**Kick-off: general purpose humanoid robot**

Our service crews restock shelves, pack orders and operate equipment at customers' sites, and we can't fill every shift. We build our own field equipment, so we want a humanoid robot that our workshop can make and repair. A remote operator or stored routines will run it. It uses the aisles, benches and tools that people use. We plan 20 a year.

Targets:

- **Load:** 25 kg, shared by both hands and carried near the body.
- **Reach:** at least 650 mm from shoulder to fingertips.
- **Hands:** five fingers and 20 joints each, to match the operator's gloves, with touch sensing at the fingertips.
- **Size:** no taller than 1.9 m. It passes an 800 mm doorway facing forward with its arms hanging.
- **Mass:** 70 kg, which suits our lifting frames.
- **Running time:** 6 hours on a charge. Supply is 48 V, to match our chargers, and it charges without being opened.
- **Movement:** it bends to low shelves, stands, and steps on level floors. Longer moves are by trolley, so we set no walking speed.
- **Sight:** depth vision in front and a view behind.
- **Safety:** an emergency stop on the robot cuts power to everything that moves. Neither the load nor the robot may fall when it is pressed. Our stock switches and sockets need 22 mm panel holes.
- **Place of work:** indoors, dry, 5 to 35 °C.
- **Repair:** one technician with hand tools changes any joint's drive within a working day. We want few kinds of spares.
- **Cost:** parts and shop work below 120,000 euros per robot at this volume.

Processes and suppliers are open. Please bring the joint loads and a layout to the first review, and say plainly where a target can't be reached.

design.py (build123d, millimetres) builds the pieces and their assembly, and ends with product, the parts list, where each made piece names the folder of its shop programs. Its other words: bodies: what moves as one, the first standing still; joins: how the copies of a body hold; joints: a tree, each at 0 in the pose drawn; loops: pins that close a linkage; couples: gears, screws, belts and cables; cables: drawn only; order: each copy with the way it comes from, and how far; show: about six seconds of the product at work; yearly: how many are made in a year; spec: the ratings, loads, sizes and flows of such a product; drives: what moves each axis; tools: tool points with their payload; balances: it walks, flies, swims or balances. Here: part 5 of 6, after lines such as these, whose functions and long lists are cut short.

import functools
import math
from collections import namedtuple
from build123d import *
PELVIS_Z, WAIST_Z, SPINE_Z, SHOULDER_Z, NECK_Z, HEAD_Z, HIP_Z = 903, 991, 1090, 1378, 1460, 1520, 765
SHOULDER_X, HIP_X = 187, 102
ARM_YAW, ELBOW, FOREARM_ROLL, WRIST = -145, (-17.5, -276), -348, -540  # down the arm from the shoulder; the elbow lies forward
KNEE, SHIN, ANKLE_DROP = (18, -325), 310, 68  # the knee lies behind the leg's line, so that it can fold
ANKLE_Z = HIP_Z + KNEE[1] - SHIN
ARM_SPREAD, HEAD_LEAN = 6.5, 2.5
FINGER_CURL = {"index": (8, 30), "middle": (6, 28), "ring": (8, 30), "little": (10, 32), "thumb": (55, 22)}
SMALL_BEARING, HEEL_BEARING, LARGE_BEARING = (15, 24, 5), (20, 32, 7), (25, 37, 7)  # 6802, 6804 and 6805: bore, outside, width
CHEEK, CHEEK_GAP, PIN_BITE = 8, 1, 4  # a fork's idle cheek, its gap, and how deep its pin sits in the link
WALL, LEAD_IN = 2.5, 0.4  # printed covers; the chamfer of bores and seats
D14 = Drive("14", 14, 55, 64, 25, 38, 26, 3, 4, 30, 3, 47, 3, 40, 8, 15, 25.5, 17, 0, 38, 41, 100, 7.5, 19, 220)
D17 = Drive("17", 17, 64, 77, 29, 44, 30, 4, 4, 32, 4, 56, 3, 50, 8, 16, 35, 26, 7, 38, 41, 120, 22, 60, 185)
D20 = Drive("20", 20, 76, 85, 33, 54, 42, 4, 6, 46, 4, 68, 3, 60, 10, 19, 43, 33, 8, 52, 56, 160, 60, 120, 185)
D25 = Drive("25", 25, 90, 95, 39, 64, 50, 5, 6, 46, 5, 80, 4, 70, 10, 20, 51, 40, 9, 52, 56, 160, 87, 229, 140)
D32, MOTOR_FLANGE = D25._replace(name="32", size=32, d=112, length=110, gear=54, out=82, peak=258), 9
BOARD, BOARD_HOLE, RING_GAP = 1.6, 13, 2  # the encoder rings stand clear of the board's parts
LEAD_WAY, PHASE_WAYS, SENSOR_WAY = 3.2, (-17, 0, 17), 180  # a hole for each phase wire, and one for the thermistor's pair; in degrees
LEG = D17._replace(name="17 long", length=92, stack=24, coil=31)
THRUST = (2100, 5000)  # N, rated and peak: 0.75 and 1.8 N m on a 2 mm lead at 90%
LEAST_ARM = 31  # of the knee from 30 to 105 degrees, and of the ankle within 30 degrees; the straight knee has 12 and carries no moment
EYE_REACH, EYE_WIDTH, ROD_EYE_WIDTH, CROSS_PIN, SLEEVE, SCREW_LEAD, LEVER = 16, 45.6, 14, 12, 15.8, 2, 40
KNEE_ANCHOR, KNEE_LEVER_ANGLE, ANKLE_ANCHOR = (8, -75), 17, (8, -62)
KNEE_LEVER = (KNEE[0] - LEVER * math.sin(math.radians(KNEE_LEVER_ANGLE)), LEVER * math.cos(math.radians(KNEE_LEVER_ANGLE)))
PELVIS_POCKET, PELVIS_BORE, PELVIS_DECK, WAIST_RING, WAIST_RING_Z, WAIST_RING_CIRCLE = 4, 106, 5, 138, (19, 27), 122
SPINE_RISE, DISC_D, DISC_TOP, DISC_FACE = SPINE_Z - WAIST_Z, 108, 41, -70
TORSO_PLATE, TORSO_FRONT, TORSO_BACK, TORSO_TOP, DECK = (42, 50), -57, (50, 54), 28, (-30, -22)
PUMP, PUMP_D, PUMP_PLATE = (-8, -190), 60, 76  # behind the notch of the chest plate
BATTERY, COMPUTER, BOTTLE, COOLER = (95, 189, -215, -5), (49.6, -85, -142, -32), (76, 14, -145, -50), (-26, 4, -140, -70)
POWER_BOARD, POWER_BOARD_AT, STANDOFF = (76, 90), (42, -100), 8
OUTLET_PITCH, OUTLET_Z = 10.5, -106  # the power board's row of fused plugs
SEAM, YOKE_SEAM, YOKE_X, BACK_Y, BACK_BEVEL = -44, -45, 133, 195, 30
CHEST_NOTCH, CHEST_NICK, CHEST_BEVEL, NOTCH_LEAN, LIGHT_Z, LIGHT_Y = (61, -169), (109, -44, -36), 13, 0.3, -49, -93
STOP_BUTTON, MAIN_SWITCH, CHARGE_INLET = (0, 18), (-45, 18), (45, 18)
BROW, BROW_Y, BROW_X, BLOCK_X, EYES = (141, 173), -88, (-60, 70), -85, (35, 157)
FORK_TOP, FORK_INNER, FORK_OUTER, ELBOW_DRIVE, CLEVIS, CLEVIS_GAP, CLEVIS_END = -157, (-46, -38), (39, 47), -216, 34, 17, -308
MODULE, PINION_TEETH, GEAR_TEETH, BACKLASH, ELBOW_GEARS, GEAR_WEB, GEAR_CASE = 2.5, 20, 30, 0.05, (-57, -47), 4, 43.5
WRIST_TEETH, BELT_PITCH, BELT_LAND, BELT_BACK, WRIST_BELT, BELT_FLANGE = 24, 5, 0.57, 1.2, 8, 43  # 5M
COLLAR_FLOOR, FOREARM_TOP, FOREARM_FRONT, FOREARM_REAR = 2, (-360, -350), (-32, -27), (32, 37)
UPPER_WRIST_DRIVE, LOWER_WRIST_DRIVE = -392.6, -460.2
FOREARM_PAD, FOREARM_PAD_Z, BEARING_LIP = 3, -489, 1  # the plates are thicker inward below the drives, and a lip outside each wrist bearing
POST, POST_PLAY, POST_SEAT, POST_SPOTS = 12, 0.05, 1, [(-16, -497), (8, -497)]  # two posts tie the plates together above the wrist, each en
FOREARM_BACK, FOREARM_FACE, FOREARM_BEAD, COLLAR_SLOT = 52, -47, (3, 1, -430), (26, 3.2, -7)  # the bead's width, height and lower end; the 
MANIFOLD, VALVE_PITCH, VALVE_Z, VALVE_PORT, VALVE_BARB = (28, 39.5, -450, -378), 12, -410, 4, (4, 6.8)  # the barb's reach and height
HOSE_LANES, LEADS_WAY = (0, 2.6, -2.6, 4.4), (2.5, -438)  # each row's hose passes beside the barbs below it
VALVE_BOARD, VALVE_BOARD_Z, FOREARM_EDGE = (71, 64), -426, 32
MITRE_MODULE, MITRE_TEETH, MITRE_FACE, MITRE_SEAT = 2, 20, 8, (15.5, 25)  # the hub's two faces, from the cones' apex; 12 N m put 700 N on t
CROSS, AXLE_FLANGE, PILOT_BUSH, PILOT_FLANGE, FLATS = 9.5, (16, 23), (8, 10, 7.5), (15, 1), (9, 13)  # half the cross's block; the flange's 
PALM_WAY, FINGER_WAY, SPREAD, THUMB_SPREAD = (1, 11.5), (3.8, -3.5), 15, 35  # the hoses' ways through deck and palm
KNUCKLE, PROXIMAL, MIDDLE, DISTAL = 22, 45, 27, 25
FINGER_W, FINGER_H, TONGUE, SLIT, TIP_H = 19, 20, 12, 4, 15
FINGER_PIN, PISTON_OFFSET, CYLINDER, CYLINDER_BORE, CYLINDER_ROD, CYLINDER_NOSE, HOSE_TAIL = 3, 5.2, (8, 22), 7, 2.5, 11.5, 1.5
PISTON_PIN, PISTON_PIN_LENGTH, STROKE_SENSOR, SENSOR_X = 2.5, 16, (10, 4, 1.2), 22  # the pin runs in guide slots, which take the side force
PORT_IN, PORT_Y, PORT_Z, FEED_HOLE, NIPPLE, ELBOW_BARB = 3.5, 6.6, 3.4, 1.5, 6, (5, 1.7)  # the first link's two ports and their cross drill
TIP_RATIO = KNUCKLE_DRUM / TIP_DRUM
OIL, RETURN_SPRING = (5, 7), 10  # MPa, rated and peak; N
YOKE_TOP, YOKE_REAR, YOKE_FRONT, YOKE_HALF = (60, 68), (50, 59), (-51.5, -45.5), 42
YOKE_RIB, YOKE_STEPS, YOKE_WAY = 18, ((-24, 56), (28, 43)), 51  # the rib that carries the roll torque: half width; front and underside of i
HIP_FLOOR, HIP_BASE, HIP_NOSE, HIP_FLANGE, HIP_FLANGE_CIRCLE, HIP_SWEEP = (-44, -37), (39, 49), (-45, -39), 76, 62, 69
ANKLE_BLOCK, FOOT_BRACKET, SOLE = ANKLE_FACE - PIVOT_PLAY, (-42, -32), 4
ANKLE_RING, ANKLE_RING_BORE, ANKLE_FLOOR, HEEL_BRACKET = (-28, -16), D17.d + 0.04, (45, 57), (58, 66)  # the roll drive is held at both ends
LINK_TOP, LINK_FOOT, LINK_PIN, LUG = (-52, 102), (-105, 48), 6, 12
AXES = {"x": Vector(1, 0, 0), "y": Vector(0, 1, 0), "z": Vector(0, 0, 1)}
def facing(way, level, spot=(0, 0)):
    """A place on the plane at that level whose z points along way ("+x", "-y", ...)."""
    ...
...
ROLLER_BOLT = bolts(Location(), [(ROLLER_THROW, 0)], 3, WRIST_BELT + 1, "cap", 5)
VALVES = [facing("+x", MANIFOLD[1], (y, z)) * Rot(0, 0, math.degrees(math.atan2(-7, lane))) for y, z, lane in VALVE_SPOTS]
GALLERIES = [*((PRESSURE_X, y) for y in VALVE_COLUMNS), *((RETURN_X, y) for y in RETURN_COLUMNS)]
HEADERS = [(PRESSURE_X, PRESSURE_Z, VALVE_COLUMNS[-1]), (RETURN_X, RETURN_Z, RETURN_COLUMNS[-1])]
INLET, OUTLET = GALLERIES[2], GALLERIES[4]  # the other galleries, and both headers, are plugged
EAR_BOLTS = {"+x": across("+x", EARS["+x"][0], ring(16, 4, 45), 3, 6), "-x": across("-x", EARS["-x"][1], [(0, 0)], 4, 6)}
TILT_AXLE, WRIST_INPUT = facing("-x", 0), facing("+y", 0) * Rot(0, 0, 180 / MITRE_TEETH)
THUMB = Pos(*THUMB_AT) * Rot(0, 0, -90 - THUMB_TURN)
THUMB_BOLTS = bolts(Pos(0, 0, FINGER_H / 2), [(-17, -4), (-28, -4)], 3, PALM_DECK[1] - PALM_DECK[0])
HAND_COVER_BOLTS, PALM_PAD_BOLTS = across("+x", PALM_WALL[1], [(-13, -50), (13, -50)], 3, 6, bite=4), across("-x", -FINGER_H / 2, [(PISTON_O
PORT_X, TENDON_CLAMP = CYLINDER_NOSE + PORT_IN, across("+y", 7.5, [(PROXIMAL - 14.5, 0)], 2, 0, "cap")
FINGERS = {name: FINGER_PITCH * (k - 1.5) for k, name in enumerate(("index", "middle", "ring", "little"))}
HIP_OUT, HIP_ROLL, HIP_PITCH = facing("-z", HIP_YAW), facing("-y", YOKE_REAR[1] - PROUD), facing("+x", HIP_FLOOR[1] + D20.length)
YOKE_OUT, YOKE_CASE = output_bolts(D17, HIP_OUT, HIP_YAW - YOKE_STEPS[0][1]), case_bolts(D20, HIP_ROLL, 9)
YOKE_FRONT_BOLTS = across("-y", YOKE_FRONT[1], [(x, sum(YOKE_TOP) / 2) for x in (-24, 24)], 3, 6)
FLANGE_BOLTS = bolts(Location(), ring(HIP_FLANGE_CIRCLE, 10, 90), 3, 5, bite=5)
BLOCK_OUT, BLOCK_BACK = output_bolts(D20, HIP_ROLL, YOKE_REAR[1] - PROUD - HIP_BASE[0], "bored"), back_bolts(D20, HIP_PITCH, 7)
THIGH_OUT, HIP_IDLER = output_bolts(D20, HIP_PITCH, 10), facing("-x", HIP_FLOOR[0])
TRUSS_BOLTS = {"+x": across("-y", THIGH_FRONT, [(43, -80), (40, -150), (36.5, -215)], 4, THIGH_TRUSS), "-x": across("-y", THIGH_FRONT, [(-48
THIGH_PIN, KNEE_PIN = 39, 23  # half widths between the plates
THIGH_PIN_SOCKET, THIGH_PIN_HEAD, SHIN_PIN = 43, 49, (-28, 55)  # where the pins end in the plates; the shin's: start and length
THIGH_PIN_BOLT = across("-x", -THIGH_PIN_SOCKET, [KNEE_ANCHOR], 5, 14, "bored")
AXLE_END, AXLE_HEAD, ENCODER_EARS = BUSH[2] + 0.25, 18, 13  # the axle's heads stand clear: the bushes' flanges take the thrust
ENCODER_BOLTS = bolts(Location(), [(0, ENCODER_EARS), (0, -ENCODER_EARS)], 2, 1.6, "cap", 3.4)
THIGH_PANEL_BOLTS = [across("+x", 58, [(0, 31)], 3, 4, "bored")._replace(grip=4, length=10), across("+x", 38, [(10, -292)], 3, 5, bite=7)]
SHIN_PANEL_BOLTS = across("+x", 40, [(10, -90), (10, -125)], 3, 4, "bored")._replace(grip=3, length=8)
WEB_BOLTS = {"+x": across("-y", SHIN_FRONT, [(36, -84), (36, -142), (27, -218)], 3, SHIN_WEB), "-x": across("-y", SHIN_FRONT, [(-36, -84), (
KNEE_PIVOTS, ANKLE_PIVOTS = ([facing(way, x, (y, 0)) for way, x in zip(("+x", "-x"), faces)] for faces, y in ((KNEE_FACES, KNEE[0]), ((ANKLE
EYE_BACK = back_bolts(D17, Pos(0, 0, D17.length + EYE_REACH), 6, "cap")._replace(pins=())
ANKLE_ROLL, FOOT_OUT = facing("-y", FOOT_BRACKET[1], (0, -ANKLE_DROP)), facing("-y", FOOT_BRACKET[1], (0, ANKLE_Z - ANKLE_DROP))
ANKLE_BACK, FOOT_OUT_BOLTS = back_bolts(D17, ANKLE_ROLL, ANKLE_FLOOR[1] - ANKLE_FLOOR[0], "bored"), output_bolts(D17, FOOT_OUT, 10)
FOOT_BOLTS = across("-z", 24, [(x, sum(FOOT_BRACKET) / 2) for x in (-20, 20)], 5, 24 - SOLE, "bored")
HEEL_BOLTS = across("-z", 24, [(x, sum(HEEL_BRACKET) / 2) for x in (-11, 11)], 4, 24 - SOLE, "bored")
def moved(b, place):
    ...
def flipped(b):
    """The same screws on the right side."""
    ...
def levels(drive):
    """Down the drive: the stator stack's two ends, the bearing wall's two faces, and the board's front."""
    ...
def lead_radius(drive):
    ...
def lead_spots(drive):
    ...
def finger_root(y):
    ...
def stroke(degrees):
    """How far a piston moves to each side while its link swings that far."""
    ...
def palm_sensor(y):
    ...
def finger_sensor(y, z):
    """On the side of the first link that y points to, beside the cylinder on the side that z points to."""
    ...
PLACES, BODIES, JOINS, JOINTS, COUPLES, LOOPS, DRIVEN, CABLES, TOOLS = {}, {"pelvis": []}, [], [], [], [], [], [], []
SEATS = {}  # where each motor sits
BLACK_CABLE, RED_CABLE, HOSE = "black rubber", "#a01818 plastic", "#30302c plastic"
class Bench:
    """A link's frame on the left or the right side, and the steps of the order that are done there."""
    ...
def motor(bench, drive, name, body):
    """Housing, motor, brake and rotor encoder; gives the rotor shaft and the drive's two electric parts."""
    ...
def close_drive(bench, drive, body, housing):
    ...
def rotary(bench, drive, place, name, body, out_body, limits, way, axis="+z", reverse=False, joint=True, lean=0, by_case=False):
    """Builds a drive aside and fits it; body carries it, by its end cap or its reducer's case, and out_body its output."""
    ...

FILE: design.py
def linear(bench, name, anchor, eye, body, lever_body, travel):
    """A ball screw drive between two pins, built aside; gives its bench."""
    length, heading = math.dist(anchor, eye), Vector(0, eye[0] - anchor[0], eye[1] - anchor[1]).normalized()
    pivot = Plane((0, *anchor), (0, heading.Z, -heading.Y), heading).location
    unit, case_body, rod_body = bench.at(pivot * Pos(0, 0, LEG.length + EYE_REACH)).aside(), name + " motor", name + " rod"
    housing, shaft, bearing, electric = motor(unit, LEG, name, case_body)
    tip, tail = (0, 0, length - LEG.length - EYE_REACH), unit.at(Pos(0, 0, -LEG.length - EYE_REACH))
    parts = [unit.add("Ball screw case", case_body), unit.add("Ball screw spindle", name + " rotor"), unit.add("Ball screw rod", rod_body, Pos(*tip))]
    unit.step(parts, "+z", 30)
    JOINS.extend([[parts[1], shaft, "press"], [bearing, parts[0], "glue"]])  # anaerobic retaining compound
    close_drive(unit, LEG, case_body, housing)
    lugs = tail.put("Drive eye", case_body, "-z", 20)
    tail.screw(case_body, EYE_BACK)
    for way, inward, y in (("+y", "-y", EYE_WIDTH / 2), ("-y", "+y", -EYE_WIDTH / 2)):
        tail.put("Flanged bush", case_body, way, 12, facing(inward, y), press=lugs)
    bench.joint(name + " anchor", body, case_body, axis="+x", at=(0, *anchor))
    unit.joint(name + " screw", case_body, rod_body, travel, "slide", at=tip)
    LOOPS.append({"between": [rod_body, lever_body], "at": bench.point(0, *eye), "axis": bench.way("+x")})
    COUPLES.append({"follows": name + " rotor", "drive": name + " screw", "ratio": 360 / SCREW_LEAD, "between": parts[1:], "unit": True})
    DRIVEN.append({"joint": name, "by": electric, "rated": round(THRUST[0] * LEAST_ARM / 1000), "peak": round(THRUST[1] * LEAST_ARM / 1000), "speed": 180, "brake": True})
    return unit


def pivot(bench, axle, faces, fork_body, link_body, links):
    """The axle goes through both bushes and the link between them; an absolute encoder reads its inner end."""
    outer, inner = (bench.at(face) for face in faces)
    copy = outer.put(axle, link_body, "+z", 85)
    JOINS.extend([copy, link, "press"] for link in links)
    inner.put("Magnet screw", link_body, "+z", 15, Pos(0, 0, AXLE_END))
    face = inner.at(Pos(0, 0, CHEEK_GAP + CHEEK))
    face.put("Pivot encoder", fork_body, "+z", 10)
    face.screw(fork_body, ENCODER_BOLTS)


def build_waist(root):
    pelvis, waist = root.at(Pos(0, 0, PELVIS_Z)), root.at(Pos(0, 0, WAIST_Z))
    pelvis.put("Pelvis beam", "pelvis")
    rotary(pelvis, D25, WAIST_YAW, "waist yaw", "pelvis", "waist", (-60, 60), "+z", by_case=True)
    pelvis.put("Pelvis pan", "pelvis", "-z")
    pelvis.put("Inertial unit", "pelvis", "+y")
    pelvis.screw("pelvis", PAN_BOLTS, IMU_BOLTS)
    for side, s in ((1, "left"), (-1, "right")):
        hip = Bench(pelvis.frame, side, root.steps)
        rotary(hip, D17, HIP_YAWS[0], f"{s} hip yaw", "pelvis", f"{s} hip yoke", (-35, 35), "+z", "+z")
        hip.put("Hip cap", "pelvis", "+z", place=Pos(HIP_X, 0))
        hip.at(Pos(HIP_X, 0)).screw("pelvis", CAP_DRIVE, CAP_PELVIS)
    top = pelvis.at(Pos(0, 0, WAIST_RING_Z[0]))
    top.put("Waist ring", "pelvis", "+z")
    top.screw("pelvis", RING_CASE, RING_PELVIS)
    base = waist.put("Waist base", "waist", "+z")
    waist.screw("waist", BASE_OUT)
    waist.dowels("waist", base, CHEEK_BASE["+x"])
    unit = waist.aside()
    link = unit.put("Waist link", "waist link")
    rotary(unit, D32, WAIST_PITCH, "waist pitch", "waist link", "waist", (-15, 45), "+x", "+x", reverse=True)
    rotary(unit, D25, WAIST_ROLL, "waist roll", "waist link", "torso", (-20, 20), "-y", "+y")
    unit.screw("waist link", PITCH_BACK, ROLL_BACK)
    unit.put("Waist drive cheek", "waist", "+x")
    unit.screw("waist", PITCH_OUT)
    waist.fit(unit, "waist link unit", "+x", 150)
    waist.screw("waist", CHEEK_BASE["+x"])
    waist.dowels("waist", base, CHEEK_BASE["-x"])
    cheek = waist.put("Waist idle cheek", "waist", "-x")
    waist.screw("waist", CHEEK_BASE["-x"])
    waist.idler(WAIST_IDLER, cheek, "waist", link, "waist link")
    waist.put("Waist cradle", "waist", "-y", 150)
    waist.screw("waist", *CRADLE_BOLTS.values())
    spine = root.at(Pos(0, 0, SPINE_Z))
    bracket, plates = spine.put("Spine bracket", "torso", "-y", 130), moved(PLATE_SPINE, Pos(0, 0, -SPINE_DROP))
    spine.screw("torso", ROLL_OUT)
    spine.dowels("torso", bracket, plates, flipped(plates))
    cover = spine.put("Abdomen disc", "torso", "-y")
    spine.put("Abdomen rim", "torso", "-y", glue=cover)
    spine.put("Abdomen tab", "torso", "-y")
    spine.screw("torso", DISC_BOLTS, TAB_BOLTS)
    return pelvis, waist


def build_torso(root):
    torso = root.at(Pos(0, 0, SHOULDER_Z))
    for side, s in ((1, "left"), (-1, "right")):
        half = Bench(torso.frame, side, root.steps)
        unit = half.aside()
        unit.put("Torso plate", "torso", place=Pos(sum(TORSO_PLATE) / 2, 0))
        rotary(unit, D20, SHOULDER_PITCH, f"{s} shoulder pitch", "torso", f"{s} shoulder", (-160, 170), "+x", "-x")
        unit.put("Accumulator" if side > 0 else "Reservoir", "torso", "+x", place=Pos(0, BOTTLE[1]))
        unit.screw("torso", SHOULDER_BACK, BOTTLE_BOLTS)
        half.fit(unit, f"{s} torso side", "+x")
        if side > 0:
            deck = torso.aside()
            deck.put("Neck deck", "torso")
            rotary(deck, D14, NECK_YAW, "neck yaw", "torso", "neck", (-70, 70), "+z")
            deck.screw("torso", NECK_BACK)
            torso.fit(deck, "neck deck unit", "-x")
            torso.put("Oil cooler", "torso", "-x", 100)
        half.screw("torso", PLATE_SPINE, PLATE_DECK, PLATE_COOLER)
    torso.put("Pump", "torso", "+x", 120, Pos(0, *PUMP))
    for side in (1, -1):
        end = Bench(torso.frame * PUMP_FACE, side, root.steps)
        end.put("Pump plate", "torso", "+z")
        end.screw("torso", PUMP_BOLTS, PUMP_PLATE_BOLTS)
    tray = torso.aside()
    tray.put("Battery tray", "torso")
    tray.step([tray.add("Board spacer", "torso", seat) for seat in BOARD_BOLTS.seats], "-y", 20)
    tray.put("Power board", "torso", "-y", 30, facing("-y", TORSO_BACK[0] - STANDOFF, (0, POWER_BOARD_AT[1])))
    tray.put("Contactor", "torso", "-y")
    tray.screw("torso", BOARD_BOLTS, CONTACTOR_BOLTS)
    torso.fit(tray, "tray unit", "+y")
    torso.screw("torso", TRAY_BOLTS)
    torso.put("Battery", "torso", "+y")
    torso.put("Computer", "torso", "-y")
    torso.put("Spine cover", "torso", "-y")
    torso.screw("torso", BATTERY_BOLTS, COMPUTER_BOLTS, SPINE_COVER_BOLTS)
    chest = torso.aside()
    plate = chest.put("Chest plate", "torso")
    chest.inserts("torso", LIGHT_BOLTS, plate)
    chest.put("Light diffuser", "torso", "-y", glue=plate)
    chest.put("Light board", "torso", "+y", 80, facing("-y", LIGHT_Y + BOARD, (0, LIGHT_Z)))
    chest.screw("torso", LIGHT_BOLTS)
    torso.fit(chest, "chest unit", "-y")
    torso.screw("torso", CHEST_BOLTS, flipped(CHEST_BOLTS))
    return torso


def cover_torso(torso):
    torso.put("Back cover", "torso", "+y", 260)
    yoke = torso.aside()
    yoke.put("Yoke cover", "torso")
    for piece, spot in (("Stop button", STOP_BUTTON), ("Main switch", MAIN_SWITCH), ("Charge inlet", CHARGE_INLET)):
        yoke.put(piece, "torso", "+y", place=facing("+y", BACK_Y, spot))
        yoke.put("Stop button nut", "torso", "-y", 50, facing("-y", BACK_Y - WALL, spot))
    torso.fit(yoke, "yoke unit", "+z", 240)
    torso.screw("torso", BACK_BOLTS, YOKE_BOLTS)


def build_neck(root):
    neck = root.at(Pos(0, 0, NECK_Z))
    neck.put("Neck ring", "neck", "+z", place=NECK_OUT)
    neck.put("Neck fork", "neck", "+z")
    neck.put("Throat plate", "neck", "-y")
    neck.screw("neck", FORK_OUT, THROAT_BOLTS)
    unit = neck.aside()
    link = unit.put("Neck link", "neck link")
    rotary(unit, D14, NECK_PITCH, "neck pitch", "neck link", "neck", (-30, 30), "+x", "+x", reverse=True)
    rotary(unit, D14, HEAD_ROLL, "head roll", "neck link", "head", (-15 + HEAD_LEAN, 15 + HEAD_LEAN), "-y", "+y", lean=HEAD_LEAN)
    unit.screw("neck link", NOD_BACK, TILT_BACK)
    neck.fit(unit, "neck link unit", "-x")
    neck.screw("neck", NOD_OUT)
    cheek = neck.put("Neck cheek", "neck", "-x")
    neck.screw("neck", NECK_CHEEK_BOLTS)
    neck.idler(NECK_IDLER, cheek, "neck", link, "neck link")
    return neck


def build_head(root):
    head = root.at(Pos(0, 0, HEAD_Z) * Rot(0, -HEAD_LEAN, 0))
    head.put("Head plate", "head", "-y")
    head.screw("head", TILT_OUT)
    face = head.aside()
    bar, block = face.put("Brow bar", "head"), face.put("Brow block", "head", "-x")
    face.inserts("head", BROW_BOLTS, bar)
    face.inserts("head", BLOCK_BOLTS, block)
    frame = face.put("Head frame", "head", "+y")
    face.screw("head", BROW_BOLTS, BLOCK_BOLTS)
    for x in (-EYES[0], EYES[0]):
        face.put("Camera", "head", "-y", 40, facing("-y", BROW_Y + 3, (x, EYES[1])), glue=bar)
    head.fit(face, "face unit", "-y")
    camera = head.put("Depth camera", "head", "-y")
    head.screw("head", FACE_BOLTS, CAMERA_BOLTS)
    head.put("Camera bezel", "head", "-y", glue=camera)
    head.put("Visor", "head", "-y", glue=frame)
    skull = head.put("Skull", "head", "+y", 170)
    head.screw("head", SKULL_BOLTS)
    head.put("Camera", "head", "+y", 40, facing("+y", 88, (0, 100)), glue=skull)
    return head


def cylinder(bench, kind, name, holder_body, slot_body, nose, heading, pin_axis, reach, slot, way, swing=45):
    """A finger cylinder whose eye stands reach beyond its nose, in the slot of the other link; gives barrel, piston and the eye's bench."""
    heading = Vector(heading)
    here = bench.at(Plane(nose, AXES[pin_axis].cross(heading), heading).location)
    parts = [here.add(f"{kind} cylinder", holder_body), here.add(f"{kind} piston", name + " piston", Pos(0, 0, reach))]
    bench.step(parts, way, 40)
    here.joint(name + " piston", holder_body, name + " piston", [CYLINDER_NOSE + end * stroke(swing) - reach for end in (-1, 1)], "slide")
    LOOPS.append({"between": [slot_body, name + " piston"], "type": "slot", "at": here.point(0, 0, reach), "axis": here.way("+y"), "along": bench.way(slot)})
    area = math.pi / 4 * (CYLINDER_BORE ** 2 - (CYLINDER_ROD ** 2 if kind == "Base" else 0))  # the base cylinder closes by pulling
    rated, peak = (round((area * p - RETURN_SPRING) * PISTON_OFFSET / 1000, 2) for p in OIL)  # at mid travel; twice that at both ends
    DRIVEN.append({"joint": name, "by": parts, "rated": rated, "peak": peak, "speed": 300, "brake": False})
    return *parts, here.at(Pos(0, 0, reach))


def piston_pin(bench, name, piston, eye, way="+y"):
    Bench(eye.frame, eye.side, bench.steps).put("Piston pin", name + " piston", way, 25, facing("+y", -PISTON_PIN_LENGTH / 2), press=piston)


def build_digit(hand, root, s, digit, holder, sideways):
    name, palm_body, (first, second) = f"{s} {digit}", f"{s} hand", FINGER_CURL[digit]
    base = hand.at(root).aside()
    proximal = base.at(Pos(KNUCKLE, 0, 0) * Rot(0, first, 0))
    middle = proximal.at(Pos(PROXIMAL, 0, 0) * Rot(0, second, 0))
    distal = middle.at(Pos(MIDDLE, 0, 0) * Rot(0, second * TIP_RATIO, 0))
    bodies = [f"{name} {part}" for part in ("knuckle", "proximal", "middle", "distal")]
    pin, slant = facing("+y", -9), [Vector(polar(1, a)[0], 0, polar(1, a)[1]) for a in (first - 135, 135 - second)]
    base.put("Knuckle", bodies[0])
    spread = cylinder(base, "Spread", name + " spread", palm_body, bodies[0], (-CYLINDER_NOSE, PISTON_OFFSET, 0), (1, 0, 0), "z", CYLINDER_NOSE, "+y", "+y", sideways)
    lower = cylinder(proximal, "Base", name + " base", bodies[1], bodies[0], (CYLINDER_NOSE, 0, -PISTON_OFFSET), (-1, 0, 0), "y", CYLINDER_NOSE + PISTON_OFFSET * slant[0].X / slant[0].Z, slant[0], slant[0])
    link = proximal.put("Proximal", bodies[1], "+x", glue=lower[0])
    proximal.put("Finger pin", bodies[1], "+y", 25, pin, press=link)
    piston_pin(base, name + " base", *lower[1:])
    upper = cylinder(proximal, "Finger", name + " bend", bodies[1], bodies[2], (PROXIMAL - CYLINDER_NOSE, 0, PISTON_OFFSET), (1, 0, 0), "y", CYLINDER_NOSE + PISTON_OFFSET * slant[1].X / slant[1].Z, slant[1], "+x")
    middle.put("Middle", bodies[2], (1, 0, -1), 30)
    middle.put("Finger pin", bodies[1], "+y", 25, pin, press=link)
    piston_pin(base, name + " bend", *upper[1:])
    for up in (1, -1):  # both hands have the same link, so that its sides change places
        y = -up * hand.side
        out = "+y" if y > 0 else "-y"
        proximal.put("Port plug", bodies[1], out, 5, facing(out, y * (FINGER_W / 2 - 2), (PORT_X, up * PORT_Z)), press=link)
        proximal.put("Hose elbow", bodies[1], "+z", 8, Pos(PORT_X, y * PORT_Y, FINGER_H / 2))
        proximal.put("Stroke sensor", bodies[1], (0, -y, 0), 5, finger_sensor(-y, up), glue=link)
    proximal.screw(bodies[1], TENDON_CLAMP if hand.side > 0 else moved(TENDON_CLAMP, Rot(180, 0, 0)))
    tip = distal.put("Distal", bodies[3], "+x", 30)
    distal.put("Finger pin", bodies[3], "+y", 25, pin, press=tip)
    distal.put("Fingertip pad", bodies[3], "-z", 20, glue=tip)
    JOINS.extend([[spread[0], holder, "glue"], [upper[0], link, "glue"]])
    hand.at(root).fit(base, name + " digit", "+x", 60)
    hand.at(root).put("Finger pin", palm_body, "+z" if digit != "thumb" else "-z", 25, Pos(0, 0, -9), press=holder)
    piston_pin(hand, name + " spread", *spread[1:], "+y" if digit != "thumb" else "-y")
    base.joint(name + " spread", palm_body, bodies[0], (-sideways, sideways))
    proximal.joint(name + " base", bodies[0], bodies[1], (-first, 90 - first), axis="+y")
    middle.joint(name + " bend", bodies[1], bodies[2], (-second, 90 - second), axis="+y")
    distal.joint(name + " tip", bodies[2], bodies[3], (-second * TIP_RATIO, (90 - second) * TIP_RATIO), axis="+y")
    COUPLES.append({"follows": name + " tip", "drive": name + " bend", "ratio": TIP_RATIO, "cable": True})
    return base, proximal, middle, distal

def build_hand(wrist, s):
    hand, body = wrist.aside(), f"{s} hand"
    palm = hand.put("Palm", body)
    thumb = hand.put("Thumb base", body, "-x", place=THUMB)
    hand.at(THUMB).screw(body, THUMB_BOLTS)
    hand.at(THUMB).put("Stroke sensor", body, "-z", 8, facing("+y", 11, (-SENSOR_X, 0)), glue=thumb)
    for y in FINGERS.values():
        hand.put("Stroke sensor", body, "+x", 10, palm_sensor(y), glue=palm)
    digits = {name: build_digit(hand, finger_root(y), s, name, palm, SPREAD) for name, y in FINGERS.items()}
    digits["thumb"] = build_digit(hand, THUMB, s, "thumb", thumb, THUMB_SPREAD)
    hand.put("Hand cover", body, "+x")
    hand.put("Palm pad", body, "-x", 15)
    hand.screw(body, HAND_COVER_BOLTS, PALM_PAD_BOLTS)
    wrist.fit(hand, f"{s} hand unit", "-z", 80)
    wrist.screw(body, *EAR_BOLTS.values())
    TOOLS.append({"on": palm, "at": wrist.point(-20, 0, -80), "payload_kg": 12.5})
    return digits


def build_wrist(wrist, s):
    """The cross with its two shafts and their mitre gears; gives the cross, the input shaft and the gears."""
    unit, cross_body, gears = wrist.aside(), f"{s} wrist", []
    cross = unit.put("Wrist cross", cross_body)
    unit.put("Flanged bush", cross_body, "+x", 12, facing("-x", AXLE_FLANGE[0]), press=cross)
    unit.put("Flanged bush", cross_body, "-x", 12, facing("+x", -MITRE_SEAT[0]), press=cross)
    unit.put("Pilot bush", cross_body, "+y", 12, facing("-y", MITRE_SEAT[0]), press=cross)
    output, drive = unit.at(TILT_AXLE), unit.at(WRIST_INPUT).aside()
    axle, shaft = output.put("Wrist axle", f"{s} hand", "-z", 50), drive.put("Wrist input shaft", f"{s} wrist input")
    for bench, body, host, way in ((drive, f"{s} wrist input", shaft, "-z"), (output, f"{s} hand", axle, "+z")):
        bench.put("Parallel key", body, "+x", 6)
        gears.append(bench.put("Mitre gear", body, way, 25, press=host))
    unit.fit(drive, f"{s} wrist input unit", "+y", 30)
    wrist.fit(unit, f"{s} wrist unit", "-y", 60)
    return cross, shaft, gears


def belt(bench, piece, body, place, follows, drive, between):
    bench.steps.append({"put": [copy := bench.add(piece, body, place)], "in_place": "wound"})
    COUPLES.append({"follows": follows, "drive": drive, "between": between, "belt": copy})


def build_arm(root, side, s):
    shoulder = Bench(Pos(SHOULDER_X, 0, SHOULDER_Z), side, root.steps)
    arm = shoulder.at(Rot(0, -ARM_SPREAD, 0))
    bracket_body, upper, fork, pinion, elbow, fore, cross = (f"{s} {n}" for n in ("shoulder", "upper arm", "elbow fork", "elbow pinion", "elbow link", "forearm", "wrist"))
    bracket = shoulder.put("Shoulder bracket", bracket_body, "+x")
    shoulder.screw(bracket_body, BRACKET_OUT)
    rotary(shoulder, D20, SHOULDER_ROLL, f"{s} shoulder roll", bracket_body, upper, (-22 - ARM_SPREAD, 140 - ARM_SPREAD), "-y", "-y", lean=ARM_SPREAD)
    shoulder.screw(bracket_body, BRACKET_BACK)
    unit = arm.aside()
    unit.put("Upper arm link", upper)
    rotary(unit, D17, ARM_YAW_DRIVE, f"{s} arm yaw", upper, fork, (-90, 90), "-z")
    unit.screw(upper, ARM_YAW_BACK)
    arm.fit(unit, f"{s} upper arm unit", "-y", 130)
    arm.screw(upper, ARM_OUT)
    cheek = arm.put("Upper arm cheek", upper, "+y")
    arm.screw(upper, ARM_REAR_BOLTS)
    arm.idler(SHOULDER_IDLER, cheek, upper, bracket, bracket_body)
    arm.put("Shoulder arc", upper, "-y")
    arm.screw(upper, ARC_BOLTS)
    arm.put("Upper arm shell", upper, "-z", 160)
    arm.screw(upper, SHELL_BOLT)
    arm.put("Shoulder cap", upper, "-y")
    arm.screw(upper, SHOULDER_CAP_BOLTS)
    bridge = arm.put("Elbow bridge", fork, "-z")
    arm.screw(fork, ARM_YAW_OUT)
    arm.dowels(fork, bridge, *FORK_BOLTS.values())
    unit = arm.aside()
    outer = unit.put("Elbow outer cheek", fork)
    electric = rotary(unit, D17, ELBOW_MOTOR, f"{s} elbow", fork, pinion, None, "-x", joint=False, lean=PINION_TURN)
    unit.screw(fork, ELBOW_BACK)
    arm.fit(unit, f"{s} elbow drive unit", "+x")
    arm.screw(fork, FORK_BOLTS["+x"])
    unit = arm.aside()
    clevis = unit.put("Elbow clevis", elbow)
    unit.dowels(elbow, clevis, moved(ELBOW_HUB_BOLTS, ELBOW_HUB))
    rotary(unit, D14, ROLL_DRIVE, f"{s} forearm roll", elbow, fore, (-90, 90), "-z")
    unit.screw(elbow, CLEVIS_BACK)
    arm.fit(unit, f"{s} clevis unit", "-z", 80)
    arm.idler(ELBOW_IDLER, outer, fork, clevis, elbow, "Elbow hub")
    inner = arm.put("Elbow inner cheek", fork, "-x", 30)
    arm.screw(fork, FORK_BOLTS["-x"])
    _, ring_copy = arm.bearing(fork, elbow, "-x", facing("-x", FORK_INNER[1] - 1, ELBOW), "6805", seat=inner)
    on_drive, ratio = ELBOW_MOTOR * Rot(0, 0, PINION_TURN), GEAR_TEETH / PINION_TEETH
    gears = [arm.put("Elbow pinion", pinion, "-x", 30, on_drive), arm.put("Elbow gear", elbow, "-x", 30, ELBOW_HUB, glue=ring_copy)]  # retaining compound
    arm.screw(pinion, moved(ELBOW_DRIVE_BOLTS, on_drive))
    arm.screw(elbow, moved(ELBOW_HUB_BOLTS, ELBOW_HUB))
    arm.joint(f"{s} elbow", fork, elbow, (-15, 131), axis="-x", at=(0, *ELBOW))
    arm.joint(pinion, fork, pinion, axis="-x", at=(0, 0, ELBOW_DRIVE))
    DRIVEN.append({"joint": f"{s} elbow", "by": electric, "rated": round(D17.rated * ratio * 0.97), "peak": round(D17.peak * ratio * 0.97), "speed": round(D17.speed / ratio), "brake": True})
    COUPLES.append({"follows": pinion, "drive": f"{s} elbow", "ratio": -ratio, "between": gears})
    arm.put("Belt cover", fork, "-x", 25)
    arm.put("Elbow hood", fork, "-y")
    arm.screw(fork, BELT_COVER_BOLTS, HOOD_BOLTS)

    arm.put("Forearm collar", fore, "-z", place=ROLL_DRIVE)
    arm.put("Forearm top", fore, "-z")
    arm.screw(fore, FOREARM_OUT)
    wrist, motors = arm.at(Pos(0, 0, WRIST) * Rot(0, ARM_SPREAD, 0)), {}
    ends, rings = {"-y": facing("-y", FOREARM_FRONT[0]), "+y": WRIST_INPUT * Pos(0, 0, FOREARM_REAR[1])}, {}
    for way, piece, place, pattern, name in (("+y", "Forearm rear plate", LOWER_MOTOR, LOWER_BACK, "wrist flex"), ("-y", "Forearm front plate", UPPER_MOTOR, UPPER_BACK, "wrist tilt")):
        unit = arm.aside()
        plate = unit.put(piece, fore)
        _, rings[way] = Bench(wrist.frame, side, unit.steps).bearing(fore, cross if way == "-y" else f"{s} wrist input", "-y" if way == "+y" else "+y", ends[way] * Pos(0, 0, -BEARING_LIP - SMALL_BEARING[2]), seat=plate)
        motors[name] = rotary(unit, D14, place, f"{s} {name}", fore, f"{s} {name} pulley", None, "-y" if way == "+y" else "+y", joint=False)
        unit.screw(fore, pattern)
        arm.fit(unit, f"{s} {piece.lower()} unit", way, 100)
        if way == "+y":
            cross_copy, input_shaft, mitres = build_wrist(wrist, s)
            valves = arm.aside()
            valves.put("Manifold", fore)
            valves.step([valves.add("Screw plug", fore, facing("-y", FOREARM_FRONT[1], (x, z))) for x, z, _ in HEADERS], "-y", 10)
            valves.step([valves.add("Hose nipple" if spot in (INLET, OUTLET) else "Screw plug", fore, facing("+z", MANIFOLD[3], spot)) for spot in GALLERIES], "+z", 10)
            valves.step([valves.add("Valve", fore, seat) for seat in VALVES], "+x", 15)
            arm.fit(valves, f"{s} valve bank", "+x", 40)
            arm.step([arm.add("Forearm post", fore, facing("-y", POST_ENDS[way], spot)) for spot in POST_SPOTS], "-y", 20)
        arm.screw(fore, FOREARM_BOLTS[way], MANIFOLD_BOLTS[way], POST_BOLTS[way])
    for way, place, name, body, shaft, piece in (("-y", LOWER_MOTOR, "wrist flex", cross, cross_copy, "Short wrist belt"), ("+y", UPPER_MOTOR, "wrist tilt", f"{s} wrist input", input_shaft, "Long wrist belt")):
        end = ends[way]
        JOINS.append([rings[way], shaft, "glue"])  # retaining compound
        pulleys = [arm.put("Wrist drive pulley", f"{s} {name} pulley", way, 20, place), wrist.put("Wrist pulley", body, way, 20, end * Pos(0, 0, 1))]
        arm.screw(f"{s} {name} pulley", moved(WRIST_DRIVE_BOLTS, place))
        wrist.screw(body, moved(WRIST_HUB_BOLT, end * Pos(0, 0, 1)))
        arm.joint(f"{s} {name} pulley", fore, f"{s} {name} pulley", axis="+y", at=tuple(place.position))
        belt(arm, piece, fore, Plane((place * Pos(0, 0, 1 + WRIST_BELT / 2)).position, (0, 0, -1), (0, -1, 0)).location, f"{s} {name} pulley", f"{s} wrist flex" if way == "-y" else f"{s} wrist input", pulleys)
        roller, roller_body = arm.at(ROLLERS[way]), f"{s} {name} roller"
        roller.step([roller.add("Tension roller hub", fore), roller.add("Tension roller", roller_body, Pos(0, 0, 1))], "-y" if way == "-y" else "+y", 20)
        roller.screw(fore, ROLLER_BOLT)
        roller.joint(roller_body, fore, roller_body)
        DRIVEN.append({"joint": f"{s} {name}", "by": motors[name], "rated": D14.rated, "peak": 12, "speed": D14.speed, "brake": False, **({"with": f"{s} wrist flex"} if way == "+y" else {})})
    wrist.joint(f"{s} wrist flex", fore, cross, (-35 - ARM_SPREAD, 65 - ARM_SPREAD), axis="+y")
    wrist.joint(f"{s} wrist tilt", cross, f"{s} hand", (-25, 25), axis="+x")
    wrist.joint(f"{s} wrist input", cross, f"{s} wrist input", axis="+y")
    COUPLES.append({"follows": f"{s} wrist input", "drive": f"{s} wrist tilt", "ratio": 1, "between": mitres})
    arm.put("Valve board", fore, "-x", 20, facing("-x", -FOREARM_EDGE, (2.5, VALVE_BOARD_Z)))
    arm.screw(fore, VALVE_BOARD_BOLTS)
    digits = build_hand(wrist, s)
    arm.put("Forearm shell", fore, "+y", 70)
    arm.put("Forearm front", fore, "-y", 70)
    cover = arm.put("Forearm cover", fore, "-y", 30)
    arm.screw(fore, *FOREARM_COVER_BOLTS.values())
    arm.put("Wrist ring", fore, "-y", 20, facing("-y", FOREARM_FACE + 1.5, (0, WRIST)), glue=cover)
    return shoulder, arm, wrist, digits


def build_leg(root, side, s):
    hip = Bench(Pos(HIP_X, 0, HIP_Z), side, root.steps)
    knee, floor = hip.at(Pos(0, 0, KNEE[1])), hip.at(Pos(0, 0, -HIP_Z))
    ankle = knee.at(Pos(0, 0, -SHIN))
    yoke, block_body, thigh, shin, ankle_body, foot = (f"{s} {n}" for n in ("hip yoke", "hip block", "thigh", "shin", "ankle", "foot"))
    hip.put("Hip collar", yoke, "-z", place=HIP_OUT)
    hip.put("Hip yoke", yoke, "-z")
    hip.screw(yoke, YOKE_OUT)
    rotary(hip, D20, HIP_ROLL, f"{s} hip roll", yoke, block_body, (-10, 30), "+y", "-y", by_case=True)
    hip.screw(yoke, YOKE_CASE)
    block = hip.put("Hip block", block_body, "-y", 130)
    hip.screw(block_body, BLOCK_OUT)
    _, ring_copy = hip.bearing(block_body, yoke, "-y", facing("-y", HIP_NOSE[1] - 1), seat=block)
    rotary(hip, D20, HIP_PITCH, f"{s} hip pitch", block_body, thigh, (-15, 60), "+x", "-x")
    hip.screw(block_body, BLOCK_BACK)
    hip.put("Hip front plate", yoke, "-y")
    hip.put("Hip flange", yoke, "-y", 30, facing("-y", YOKE_FRONT[0]), glue=ring_copy)  # retaining compound
    hip.screw(yoke, YOKE_FRONT_BOLTS, moved(FLANGE_BOLTS, facing("-y", YOKE_FRONT[0])))
    plates = [hip.put("Thigh outer plate", thigh, "+x", 20), hip.put("Thigh inner plate", thigh, "-x", 20)]
    hip.screw(thigh, THIGH_OUT)
    hip.idler(HIP_IDLER, plates[1], thigh, block, block_body)

    for face, way, plate in zip(KNEE_PIVOTS, ("-x", "+x"), plates):
        knee.put("Flanged bush", thigh, way, 12, face, press=plate)

    low = knee.aside()
    anchor = (KNEE_ANCHOR[0], KNEE_ANCHOR[1] - KNEE[1])
    outer = low.put("Shin outer plate", shin)
    low.step(pins := [low.add("Short cross pin", shin, facing("+x", SHIN_PIN[0], spot)) for spot in (KNEE_LEVER, ANKLE_ANCHOR)], "-x", 30)
    low.put("Spacer sleeve", shin, "-x", 60, facing("+x", KNEE_PIN - SLEEVE, KNEE_LEVER))
    drives = [linear(low, f"{s} knee", anchor, KNEE_LEVER, thigh, shin, (0, 76)), linear(low, f"{s} ankle pitch", ANKLE_ANCHOR, (LEVER, -SHIN), shin, ankle_body, (-27, 27))]
    low.fit(drives[0], f"{s} knee drive", "-x", 80)
    low.fit(drives[1], f"{s} ankle pitch drive", "-x", 80)
    low.put("Spacer sleeve", shin, "-x", 30, facing("-x", SLEEVE - KNEE_PIN, KNEE_LEVER))
    inner = low.put("Shin inner plate", shin, "-x", 30)
    JOINS.extend([pin, plate, "press"] for pin in pins for plate in (outer, inner))
    low.put("Shin web", shin, "-y", 30)
    low.screw(shin, *WEB_BOLTS.values())
    for face, way, plate in zip(ANKLE_PIVOTS, ("-x", "+x"), (outer, inner)):
        low.put("Flanged bush", shin, way, 12, Pos(0, 0, -SHIN) * face, press=plate)
    knee.fit(low, f"{s} lower leg", "+y", 120)
    pivot(knee, "Knee axle", KNEE_PIVOTS, thigh, shin, (outer, inner))
    for way, x in (("+x", THIGH_PIN - SLEEVE), ("-x", SLEEVE - THIGH_PIN)):
        hip.put("Spacer sleeve", thigh, "+y", 60, facing(way, x, KNEE_ANCHOR))
    hip.put("Long cross pin", thigh, "+x", 105, facing("+x", 0, KNEE_ANCHOR))
    hip.screw(thigh, THIGH_PIN_BOLT)
    knee.joint(f"{s} knee", thigh, shin, (0, 140), axis="+x", at=(0, KNEE[0], 0))
    hip.put("Thigh truss", thigh, "-y")
    hip.screw(thigh, *TRUSS_BOLTS.values())

    unit = ankle.aside()
    block = unit.put("Ankle block", ankle_body)
    rotary(unit, D17, ANKLE_ROLL, f"{s} ankle roll", ankle_body, foot, (-15, 15), "-y", "+y")
    unit.screw(ankle_body, ANKLE_BACK)
    ankle.fit(unit, f"{s} ankle unit", "-z")
    ankle.put("Lever pin", ankle_body, "+x", 45, facing("+x", -16, (LEVER, 0)), press=block)
    pivot(ankle, "Ankle axle", ANKLE_PIVOTS, shin, ankle_body, [block])
    ankle.joint(f"{s} ankle pitch", shin, ankle_body, (-39, 39), axis="+x")
    floor.put("Foot bracket", foot, "-y")
    floor.screw(foot, FOOT_OUT_BOLTS)
    heel = floor.aside()
    bracket = heel.put("Heel bracket", foot)
    _, ring_copy = heel.bearing(foot, ankle_body, "-y", facing("+y", HEEL_BRACKET[0], (0, ANKLE_Z - ANKLE_DROP)), "6804", seat=bracket)
    floor.fit(heel, f"{s} heel unit", "+y", 30)
    JOINS.append([ring_copy, block, "glue"])
    plate = floor.put("Foot", foot, "-z")
    floor.screw(foot, FOOT_BOLTS, HEEL_BOLTS)
    floor.put("Sole", foot, "-z", 20, Pos(0, 0, SOLE / 2), glue=plate)
    heading = Vector(0, LINK_TOP[0] - LINK_FOOT[0], LINK_TOP[1] - LINK_FOOT[1])
    link = floor.put("Ankle link", foot, (0, -1, 1), 40, Plane((0, *LINK_FOOT), heading, heading.cross(AXES["x"])).location)
    floor.put("Upper link pin", foot, "+x", 40, facing("+x", -13, LINK_TOP), press=link)
    floor.put("Lower link pin", foot, "+x", 45, facing("+x", -17.5, LINK_FOOT), press=link)
    hip.put("Thigh panel", thigh, "-y", 110)
    hip.screw(thigh, *THIGH_PANEL_BOLTS)
    knee.put("Shin panel", shin, "-y", 90)
    knee.screw(shin, SHIN_PANEL_BOLTS)
    return hip, knee, ankle


ROOT, SIDES = Bench(), ((1, "left"), (-1, "right"))


def placed(name, piece):
    return [piece.moved(place) for place in PLACES[name]]


# ======== Cables and hoses
# Supply rails, all from the battery (48 V, 2000 Wh, 80 A, with its own protection) through the power board and its fuses:
#   48 V behind the contactor, each branch on its own XT30 plug: 15 A to each leg, 15 A to the waist, 10 A to each arm, 3 A to the neck, 7.5 A to the pump
#   24 V, 0.6 A from a step-down converter: contactor coil; each driver board pulses its own brake down to 24 V
#   12 V, 5 A from a step-down converter: computer, cooler fan and inertial unit, and through the computer the cameras and the chest light
# The main switch works the battery's own solid-state switch, so that nothing is live when it is off. The inlet goes to the battery's charging port.
# Each motor has a driver board in its end cap (three half bridges, 22 A peak, two biased shunts): it takes the phases, the thermistor and the
# brake by short leads, and reads both encoder rings with sensors on its front; the knee and ankle pitch boards read the pivot's encoder by a lead.
# A flat cable 8 x 2.5 (48 V and ground, both doubled, and a CAN pair) runs from board to board in one chain for each branch, and ends at
# the valve boards. Its two tails are plugged into a board before the end cap is shut; their outer ends carry keyed couplings, 8 across, that pass the bores.
# Each CAN pair has 120 ohms on the power board, and 120 more behind a solder jumper on the last driver board of its chain.
# Each valve board makes 24 V for the valves of its hand, drives their 30 nozzles, and reads the stroke sensors and fingertip pads on one I2C lead.
# With no current the nozzles are shut, and the fingers keep their grip.
# The stop button's two contacts lie in series with the contactor's coil: drives and pump lose power, and the brakes close. The contactor holds itself
# by its auxiliary contact, and pulls in again only at the main switch's start position, once resistors have charged the drives' capacitors.
# While it is open, a diode leads the drives' braking current back to the battery.
FLAT, FEED, PHASE, LEAD, THIN_HOSE, FILM, BEND = 2.5, 4, 2.1, 1.5, 1.6, 0.4, 3.3  # diameters, and the radius of bends in diameters


def lay(d, finish, *legs):
    """A cable along corners, which it rounds; each leg is (bench, body, corner, ...)."""
    corners = [(body, Vector(bench.point(*p))) for bench, body, *points in legs for p in points]
    ways = [(b - a).normalized() for (_, a), (_, b) in zip(corners, corners[1:])]
    through = [(*corners[0], ways[0])]
    for (body, here), before, after in zip(corners[1:], ways, ways[1:]):
        run = BEND * d * math.tan(math.radians(before.get_angle(after)) / 2)
        through += [(body, here - before * run, before), (body, here + after * run, after)] if run > 0.8 else [(body, here, (before + after).normalized())]
    through.append((*corners[-1], ways[-1]))
    CABLES.append({"d": d, "finish": finish, "through": [[body, [round(v, 2) for v in p], [round(v, 3) for v in way]] for body, p, way in through]})


def plug(name, turn=90):
    """From the hole in a drive's end cap to its board."""
    bench, drive, body = SEATS[name]
    board = levels(drive)[4] - BOARD
    return bench, body, (*polar(3.4, turn), board - 3.6), (*polar(6.6, turn), board - 0.5)


def onward(name, turn=270):
    """From a drive's board into its hollow shaft."""
    bench, drive, body = SEATS[name]
    board = levels(drive)[4] - BOARD
    return bench, body, (*polar(6, turn), board - 2), (*polar(2.6, turn), board + 2)


def back(leg):
    return *leg[:2], *reversed(leg[2:])


def shifted(leg, offset):
    return *leg[:2], *(tuple(Vector(p) + Vector(offset)) for p in leg[2:])


def outlet(bench, k, y):
    """Out of a plug of the power board, counted from the middle one."""
    return bench, "torso", (k * OUTLET_PITCH, TORSO_BACK[0] - STANDOFF - 4, OUTLET_Z), (k * OUTLET_PITCH, y, OUTLET_Z)


def wire_drives():
    for bench, drive, body in SEATS.values():
        _, _, wall, behind, board = levels(drive)
        for d, spot in zip((PHASE, PHASE, PHASE, LEAD), lead_spots(drive)):
            lay(d, RED_CABLE if d == PHASE else BLACK_CABLE, (bench, body, (*spot, wall + 1), (*spot, board)))
        if drive.brake:
            spot = polar(lead_radius(drive), SENSOR_WAY + 20)
            lay(LEAD, BLACK_CABLE, (bench, body, (*spot, behind - drive.brake), (*spot, board)))


def wire_torso(torso):
    face, (_, middle) = TORSO_BACK[0] - STANDOFF - BOARD, POWER_BOARD_AT
    low = middle - POWER_BOARD[1] / 2
    for d, finish, *corners in (
            *((FEED, finish, (x, TORSO_BACK[1], -33), (x, 22, -33), (x, 22, -61), (x, face, -61)) for x, finish in ((-15, RED_CABLE), (-22, BLACK_CABLE))),  # battery
            *((FEED, RED_CABLE, (x, face - 2, -158), (x, face - 2, low + 2)) for x in (4, 11)),  # to the contactor and back
            (LEAD, BLACK_CABLE, (-19.5, TORSO_BACK[0] - 4, -160), (-19.5, 21, -152), (-19.5, 21, -90), (-25, 28, -83), (-25, face - 2, -83)),  # contactor coil
            (FLAT, BLACK_CABLE, (0, BACK_Y - 40, STOP_BUTTON[1]), (0, 80, STOP_BUTTON[1]), (0, 64, 2), (0, 44.5, 2), (0, 44.5, -38), (-3, 25, -52), (-6, 21, -76), (-23, 21, -76), (-23, face - 2, -76)),
            *((d, finish, (x, BACK_Y - 40, z), (x, BACK_Y - 60, z), (x, BACK_Y - 60, BATTERY[3])) for d, finish, x, z in (
                (FEED, RED_CABLE, CHARGE_INLET[0] - 3, CHARGE_INLET[1]), (FEED, BLACK_CABLE, CHARGE_INLET[0] + 3, CHARGE_INLET[1]), (FLAT, RED_CABLE, MAIN_SWITCH[0] - 4, MAIN_SWITCH[1]))),
            (LEAD, RED_CABLE, (MAIN_SWITCH[0] + 4, BACK_Y - 40, MAIN_SWITCH[1]), (MAIN_SWITCH[0] + 4, 120, MAIN_SWITCH[1]), (5, 80, 18), (5, 64, 2), (5, 44.5, 2), (5, 44.5, -38), (8, 25, -52), (27, 21, -72), (27, face - 2, -72)),  # start contact
            (LEAD, BLACK_CABLE, (19.5, TORSO_BACK[0] - 4, -160), (27, 19, -150), (27, 19, -90), (29.5, 26, -80), (29.5, face - 2, -80)),  # auxiliary contact
            (FLAT, RED_CABLE, (12, face, -62), (12, TORSO_FRONT, -62)),  # computer
            (LEAD, BLACK_CABLE, (13, face - 2, -70.5), (13, 20, -70.5), (13, COOLER[1], -80)),  # fan
            *((LEAD, finish, (36, COMPUTER[1] + 10, LIGHT_Z + z), (36, LIGHT_Y + BOARD, LIGHT_Z + z)) for z, finish in ((0, RED_CABLE), (2, BLACK_CABLE)))):  # chest light
        lay(d, finish, (torso, "torso", *corners))
    lay(FLAT, RED_CABLE, outlet(torso, 0, 16), (torso, "torso", (-10, 16, -145), (-16, 7, -164)))  # pump
    for side in (1, -1):  # reservoir to pump, and pump to accumulator
        lay(FEED, HOSE, (Bench(torso.frame, side), "torso", (TORSO_PLATE[1], *PUMP), (BOTTLE[0], *PUMP), (BOTTLE[0], BOTTLE[1], -168), (*BOTTLE[:2], BOTTLE[2])))
    lay(FEED, HOSE, (torso, "torso", (-34, COOLER[1], -104), (-34, 27, -104), (-61, 27, -104)))  # cooler to reservoir


def wire_waist(torso, waist, pelvis):
    lay(FLAT, BLACK_CABLE, outlet(torso, 1, 16), (torso, "torso", (13, 16, -151), (0, -50, -151), (0, -54.5, -225), (0, -54.5, SPINE_DROP)), back(onward("waist roll")))
    lay(FLAT, RED_CABLE, back(plug("waist roll")), (waist, "waist link", (0, 105, SPINE_RISE), (0, 122, 47)), (waist, "waist", (0, 122, -10), (0, 62, -50), (0, 2, -50)), back(onward("waist yaw", 90)))  # slack for the full lean
    lay(FLAT, RED_CABLE, onward("waist yaw"), (waist, "waist", (0, -2, -50), (0, -59, -50), (77, -59, -50), (77, 0, -48), (77, 0, 0)), back(onward("waist pitch")))

    def trunk(side, x):
        """A slack loop behind the waist."""
        return (Bench(torso.frame, side), "torso", (x, 16, -148), (x, 34, -166), (x, 34, -221.5), (x, 76, -221.5)), (Bench(waist.frame, side), "waist", (x - 4, 160, 97), (x - 4, 160, -13))

    for side, s in SIDES:
        lay(FLAT, BLACK_CABLE, outlet(Bench(torso.frame, side), 2, 16), *trunk(side, 35), (Bench(pelvis.frame, side), "pelvis", (40, 90, 24), (HIP_X, 30, 24), (HIP_X, 0, 24)), plug(f"{s} hip yaw"))
    lay(LEAD, BLACK_CABLE, (torso, "torso", (27, TORSO_BACK[0] - STANDOFF - 4, -88), (27, 14, -88)), *trunk(1, 29), (pelvis, "pelvis", (10, 90, 14), (10, 77, 0), (10, 77, -14)))  # inertial unit


def wire_leg(s, hip, knee, ankle):
    yoke, block, thigh, shin = (f"{s} {n}" for n in ("hip yoke", "hip block", "thigh", "shin"))

    def eye(name, way):
        bench, drive, body = SEATS[name]
        z = -drive.length - EYE_REACH + 7.3
        return bench, body, (way * 24, 0, z), (way * 2.5, 0, z)

    lay(FLAT, BLACK_CABLE, onward(f"{s} hip yaw"), (hip, yoke, (0, 0, YOKE_WAY), (0, 152, YOKE_WAY), (0, 152, 0)), plug(f"{s} hip roll"))
    lay(FLAT, BLACK_CABLE, onward(f"{s} hip roll", 90), (hip, block, (0, 46, 2), (0, 36.5, 22), (0, 37.5, 36), (-70, 43, 35), (-70, 0, 0)), plug(f"{s} hip pitch"))
    lay(FLAT, BLACK_CABLE, onward(f"{s} hip pitch"), (hip, thigh, (64, 0, 0), (64, 22, -50), (62, 56, -72), (0, 56, -80)), eye(f"{s} knee", -1), plug(f"{s} knee", 180))
    lay(FLAT, BLACK_CABLE, back(plug(f"{s} knee", 0)), back(eye(f"{s} knee", 1)), (hip, thigh, (-31, -22, -88), (-31, -16, -170), (-21, 18, -250), (-16, 26, -295)), (knee, shin, (-16, KNEE[0] + 12, 0), (-14, 42, -30), (0, 48, -62)),
        eye(f"{s} ankle pitch", -1), plug(f"{s} ankle pitch", 180))
    lay(FLAT, BLACK_CABLE, back(plug(f"{s} ankle pitch", 0)), back(eye(f"{s} ankle pitch", 1)), (knee, shin, (-28, -19, -80), (-28, -14, -150), (-21.5, 10, -205), (-17, 46, -258)),
        (ankle, f"{s} ankle", (-13, 76, 8), (0, 78, -36), (0, 78, -ANKLE_DROP)), plug(f"{s} ankle roll"))
    lay(LEAD, BLACK_CABLE, (hip, thigh, (-41, KNEE[0] + 8, KNEE[1] + 7), (-43, 44, -300), (-42, 46, -180), (-24, 52, -100), (-4, 52, -80)), shifted(eye(f"{s} knee", -1), (0, 4, 0)), plug(f"{s} knee", 90))  # the pivots' encoders
    lay(LEAD, BLACK_CABLE, (knee, shin, (-28, 8, 7 - SHIN), (-30, 28, -285), (-34, 46, -170), (-24, 56, -90), (-4, 52, -64)), shifted(eye(f"{s} ankle pitch", -1), (0, 4, 0)), plug(f"{s} ankle pitch", 90))

def wire_arm(s, torso, shoulder, arm, wrist, digits):
    side, hand, fore = shoulder.side, f"{s} hand", f"{s} forearm"
    half = Bench(torso.frame, side)
    ways = [((half, "torso", (32.5, 44.5, -36), (32.5, 44.5, 0), (32.5, 0, 0)), (0, 0, 1)),  # each way, and the direction in which the hoses lie beside the cable
            ((shoulder, f"{s} shoulder", (-47, 0, 0), (-47, 70, 0), (0, 70, 0)), (0, 0, 1)),
            ((arm, f"{s} upper arm", (0, -58.5, 0), (0, -58.5, -50), (0, 0, -50)), (1, 0, 0)),
            ((arm, f"{s} elbow fork", (0, 0, -168), (0, 38, -176), (0, 40, -228), (0, 54, -258)), (1, 0, 0))]
    bend, wrist_side = (arm, f"{s} elbow link", (0, 24, -270), (0, 0, -262)), (arm, fore, (0, 0, -361.5))
    chain = [f"{s} {n}" for n in ("shoulder pitch", "shoulder roll", "arm yaw", "forearm roll")]
    lay(FLAT, BLACK_CABLE, outlet(half, 3, 20), (half, "torso", (34, 20, -62)), ways[0][0], plug(chain[0]))
    for k in (1, 2):
        lay(FLAT, BLACK_CABLE, onward(chain[k - 1]), ways[k][0], plug(chain[k]))
    lay(FLAT, RED_CABLE, onward(chain[2]), (arm, f"{s} elbow fork", (0, 0, -168), (0, 38, -176), (42, 48, ELBOW_DRIVE + 2), (42, 0, ELBOW_DRIVE + 2)), plug(f"{s} elbow", 270))
    lay(FLAT, RED_CABLE, back(plug(f"{s} elbow")), (arm, f"{s} elbow fork", (42, 0, ELBOW_DRIVE - 2), (42, 48, ELBOW_DRIVE - 2), (0, 54, -258)), bend, plug(chain[3]))
    lay(FLAT, BLACK_CABLE, onward(chain[3]), wrist_side, (arm, fore, (-29, 0, -361.5), (-30.2, 0, -390), (-30.2, 2.5, -453)))
    lay(FLAT, RED_CABLE, (arm, fore, (-35.2, -26, -442), (-35.2, -36, -420), (-33, -38, -396), (0, -38, UPPER_WRIST_DRIVE)), plug(f"{s} wrist tilt"))
    lay(FLAT, RED_CABLE, (arm, fore, (-30.2, 16.5, -399), (-30.2, 20, -479), (-5, 21, -493), (0, 22, -508), (0, 42, -508), (0, 42, LOWER_WRIST_DRIVE)), plug(f"{s} wrist flex"))
    for y, z, lane, by in ((-11.5, -399, -8, -1), (29, -438, 22, 1)):  # the valves' ribbons, between the two drives and through the manifold
        lay(LEAD, BLACK_CABLE, (arm, fore, (-30.5, y, z), (-30.5, lane, VALVE_BOARD_Z), (8, lane, VALVE_BOARD_Z), (23, LEADS_WAY[0] + by, LEADS_WAY[1]), (42.5, LEADS_WAY[0] + by, LEADS_WAY[1]), (42.5, LEADS_WAY[0] + 3 * by, -432.5)))
    for offset, start, port in ((2.8, [(half if side > 0 else torso, "torso", (61, 27, -84), (side * 26, 27, -84), (side * 29, 27, -56))], INLET), (-2.8, [(half, "torso", (24, -8, COOLER[3]), (24, -8, -56), (32.5, 27, -50))], OUTLET)):  # pressure and return
        lay(FLAT, HOSE, *start, *(shifted(leg, Vector(way) * offset) for leg, way in ways), shifted(bend, (offset, 0, 0)), shifted(wrist_side, (0, offset, 0)), (arm, fore, (*port, -361.5), (*port, MANIFOLD[3] + NIPPLE)))
    wire_hand(s, arm, wrist, digits)
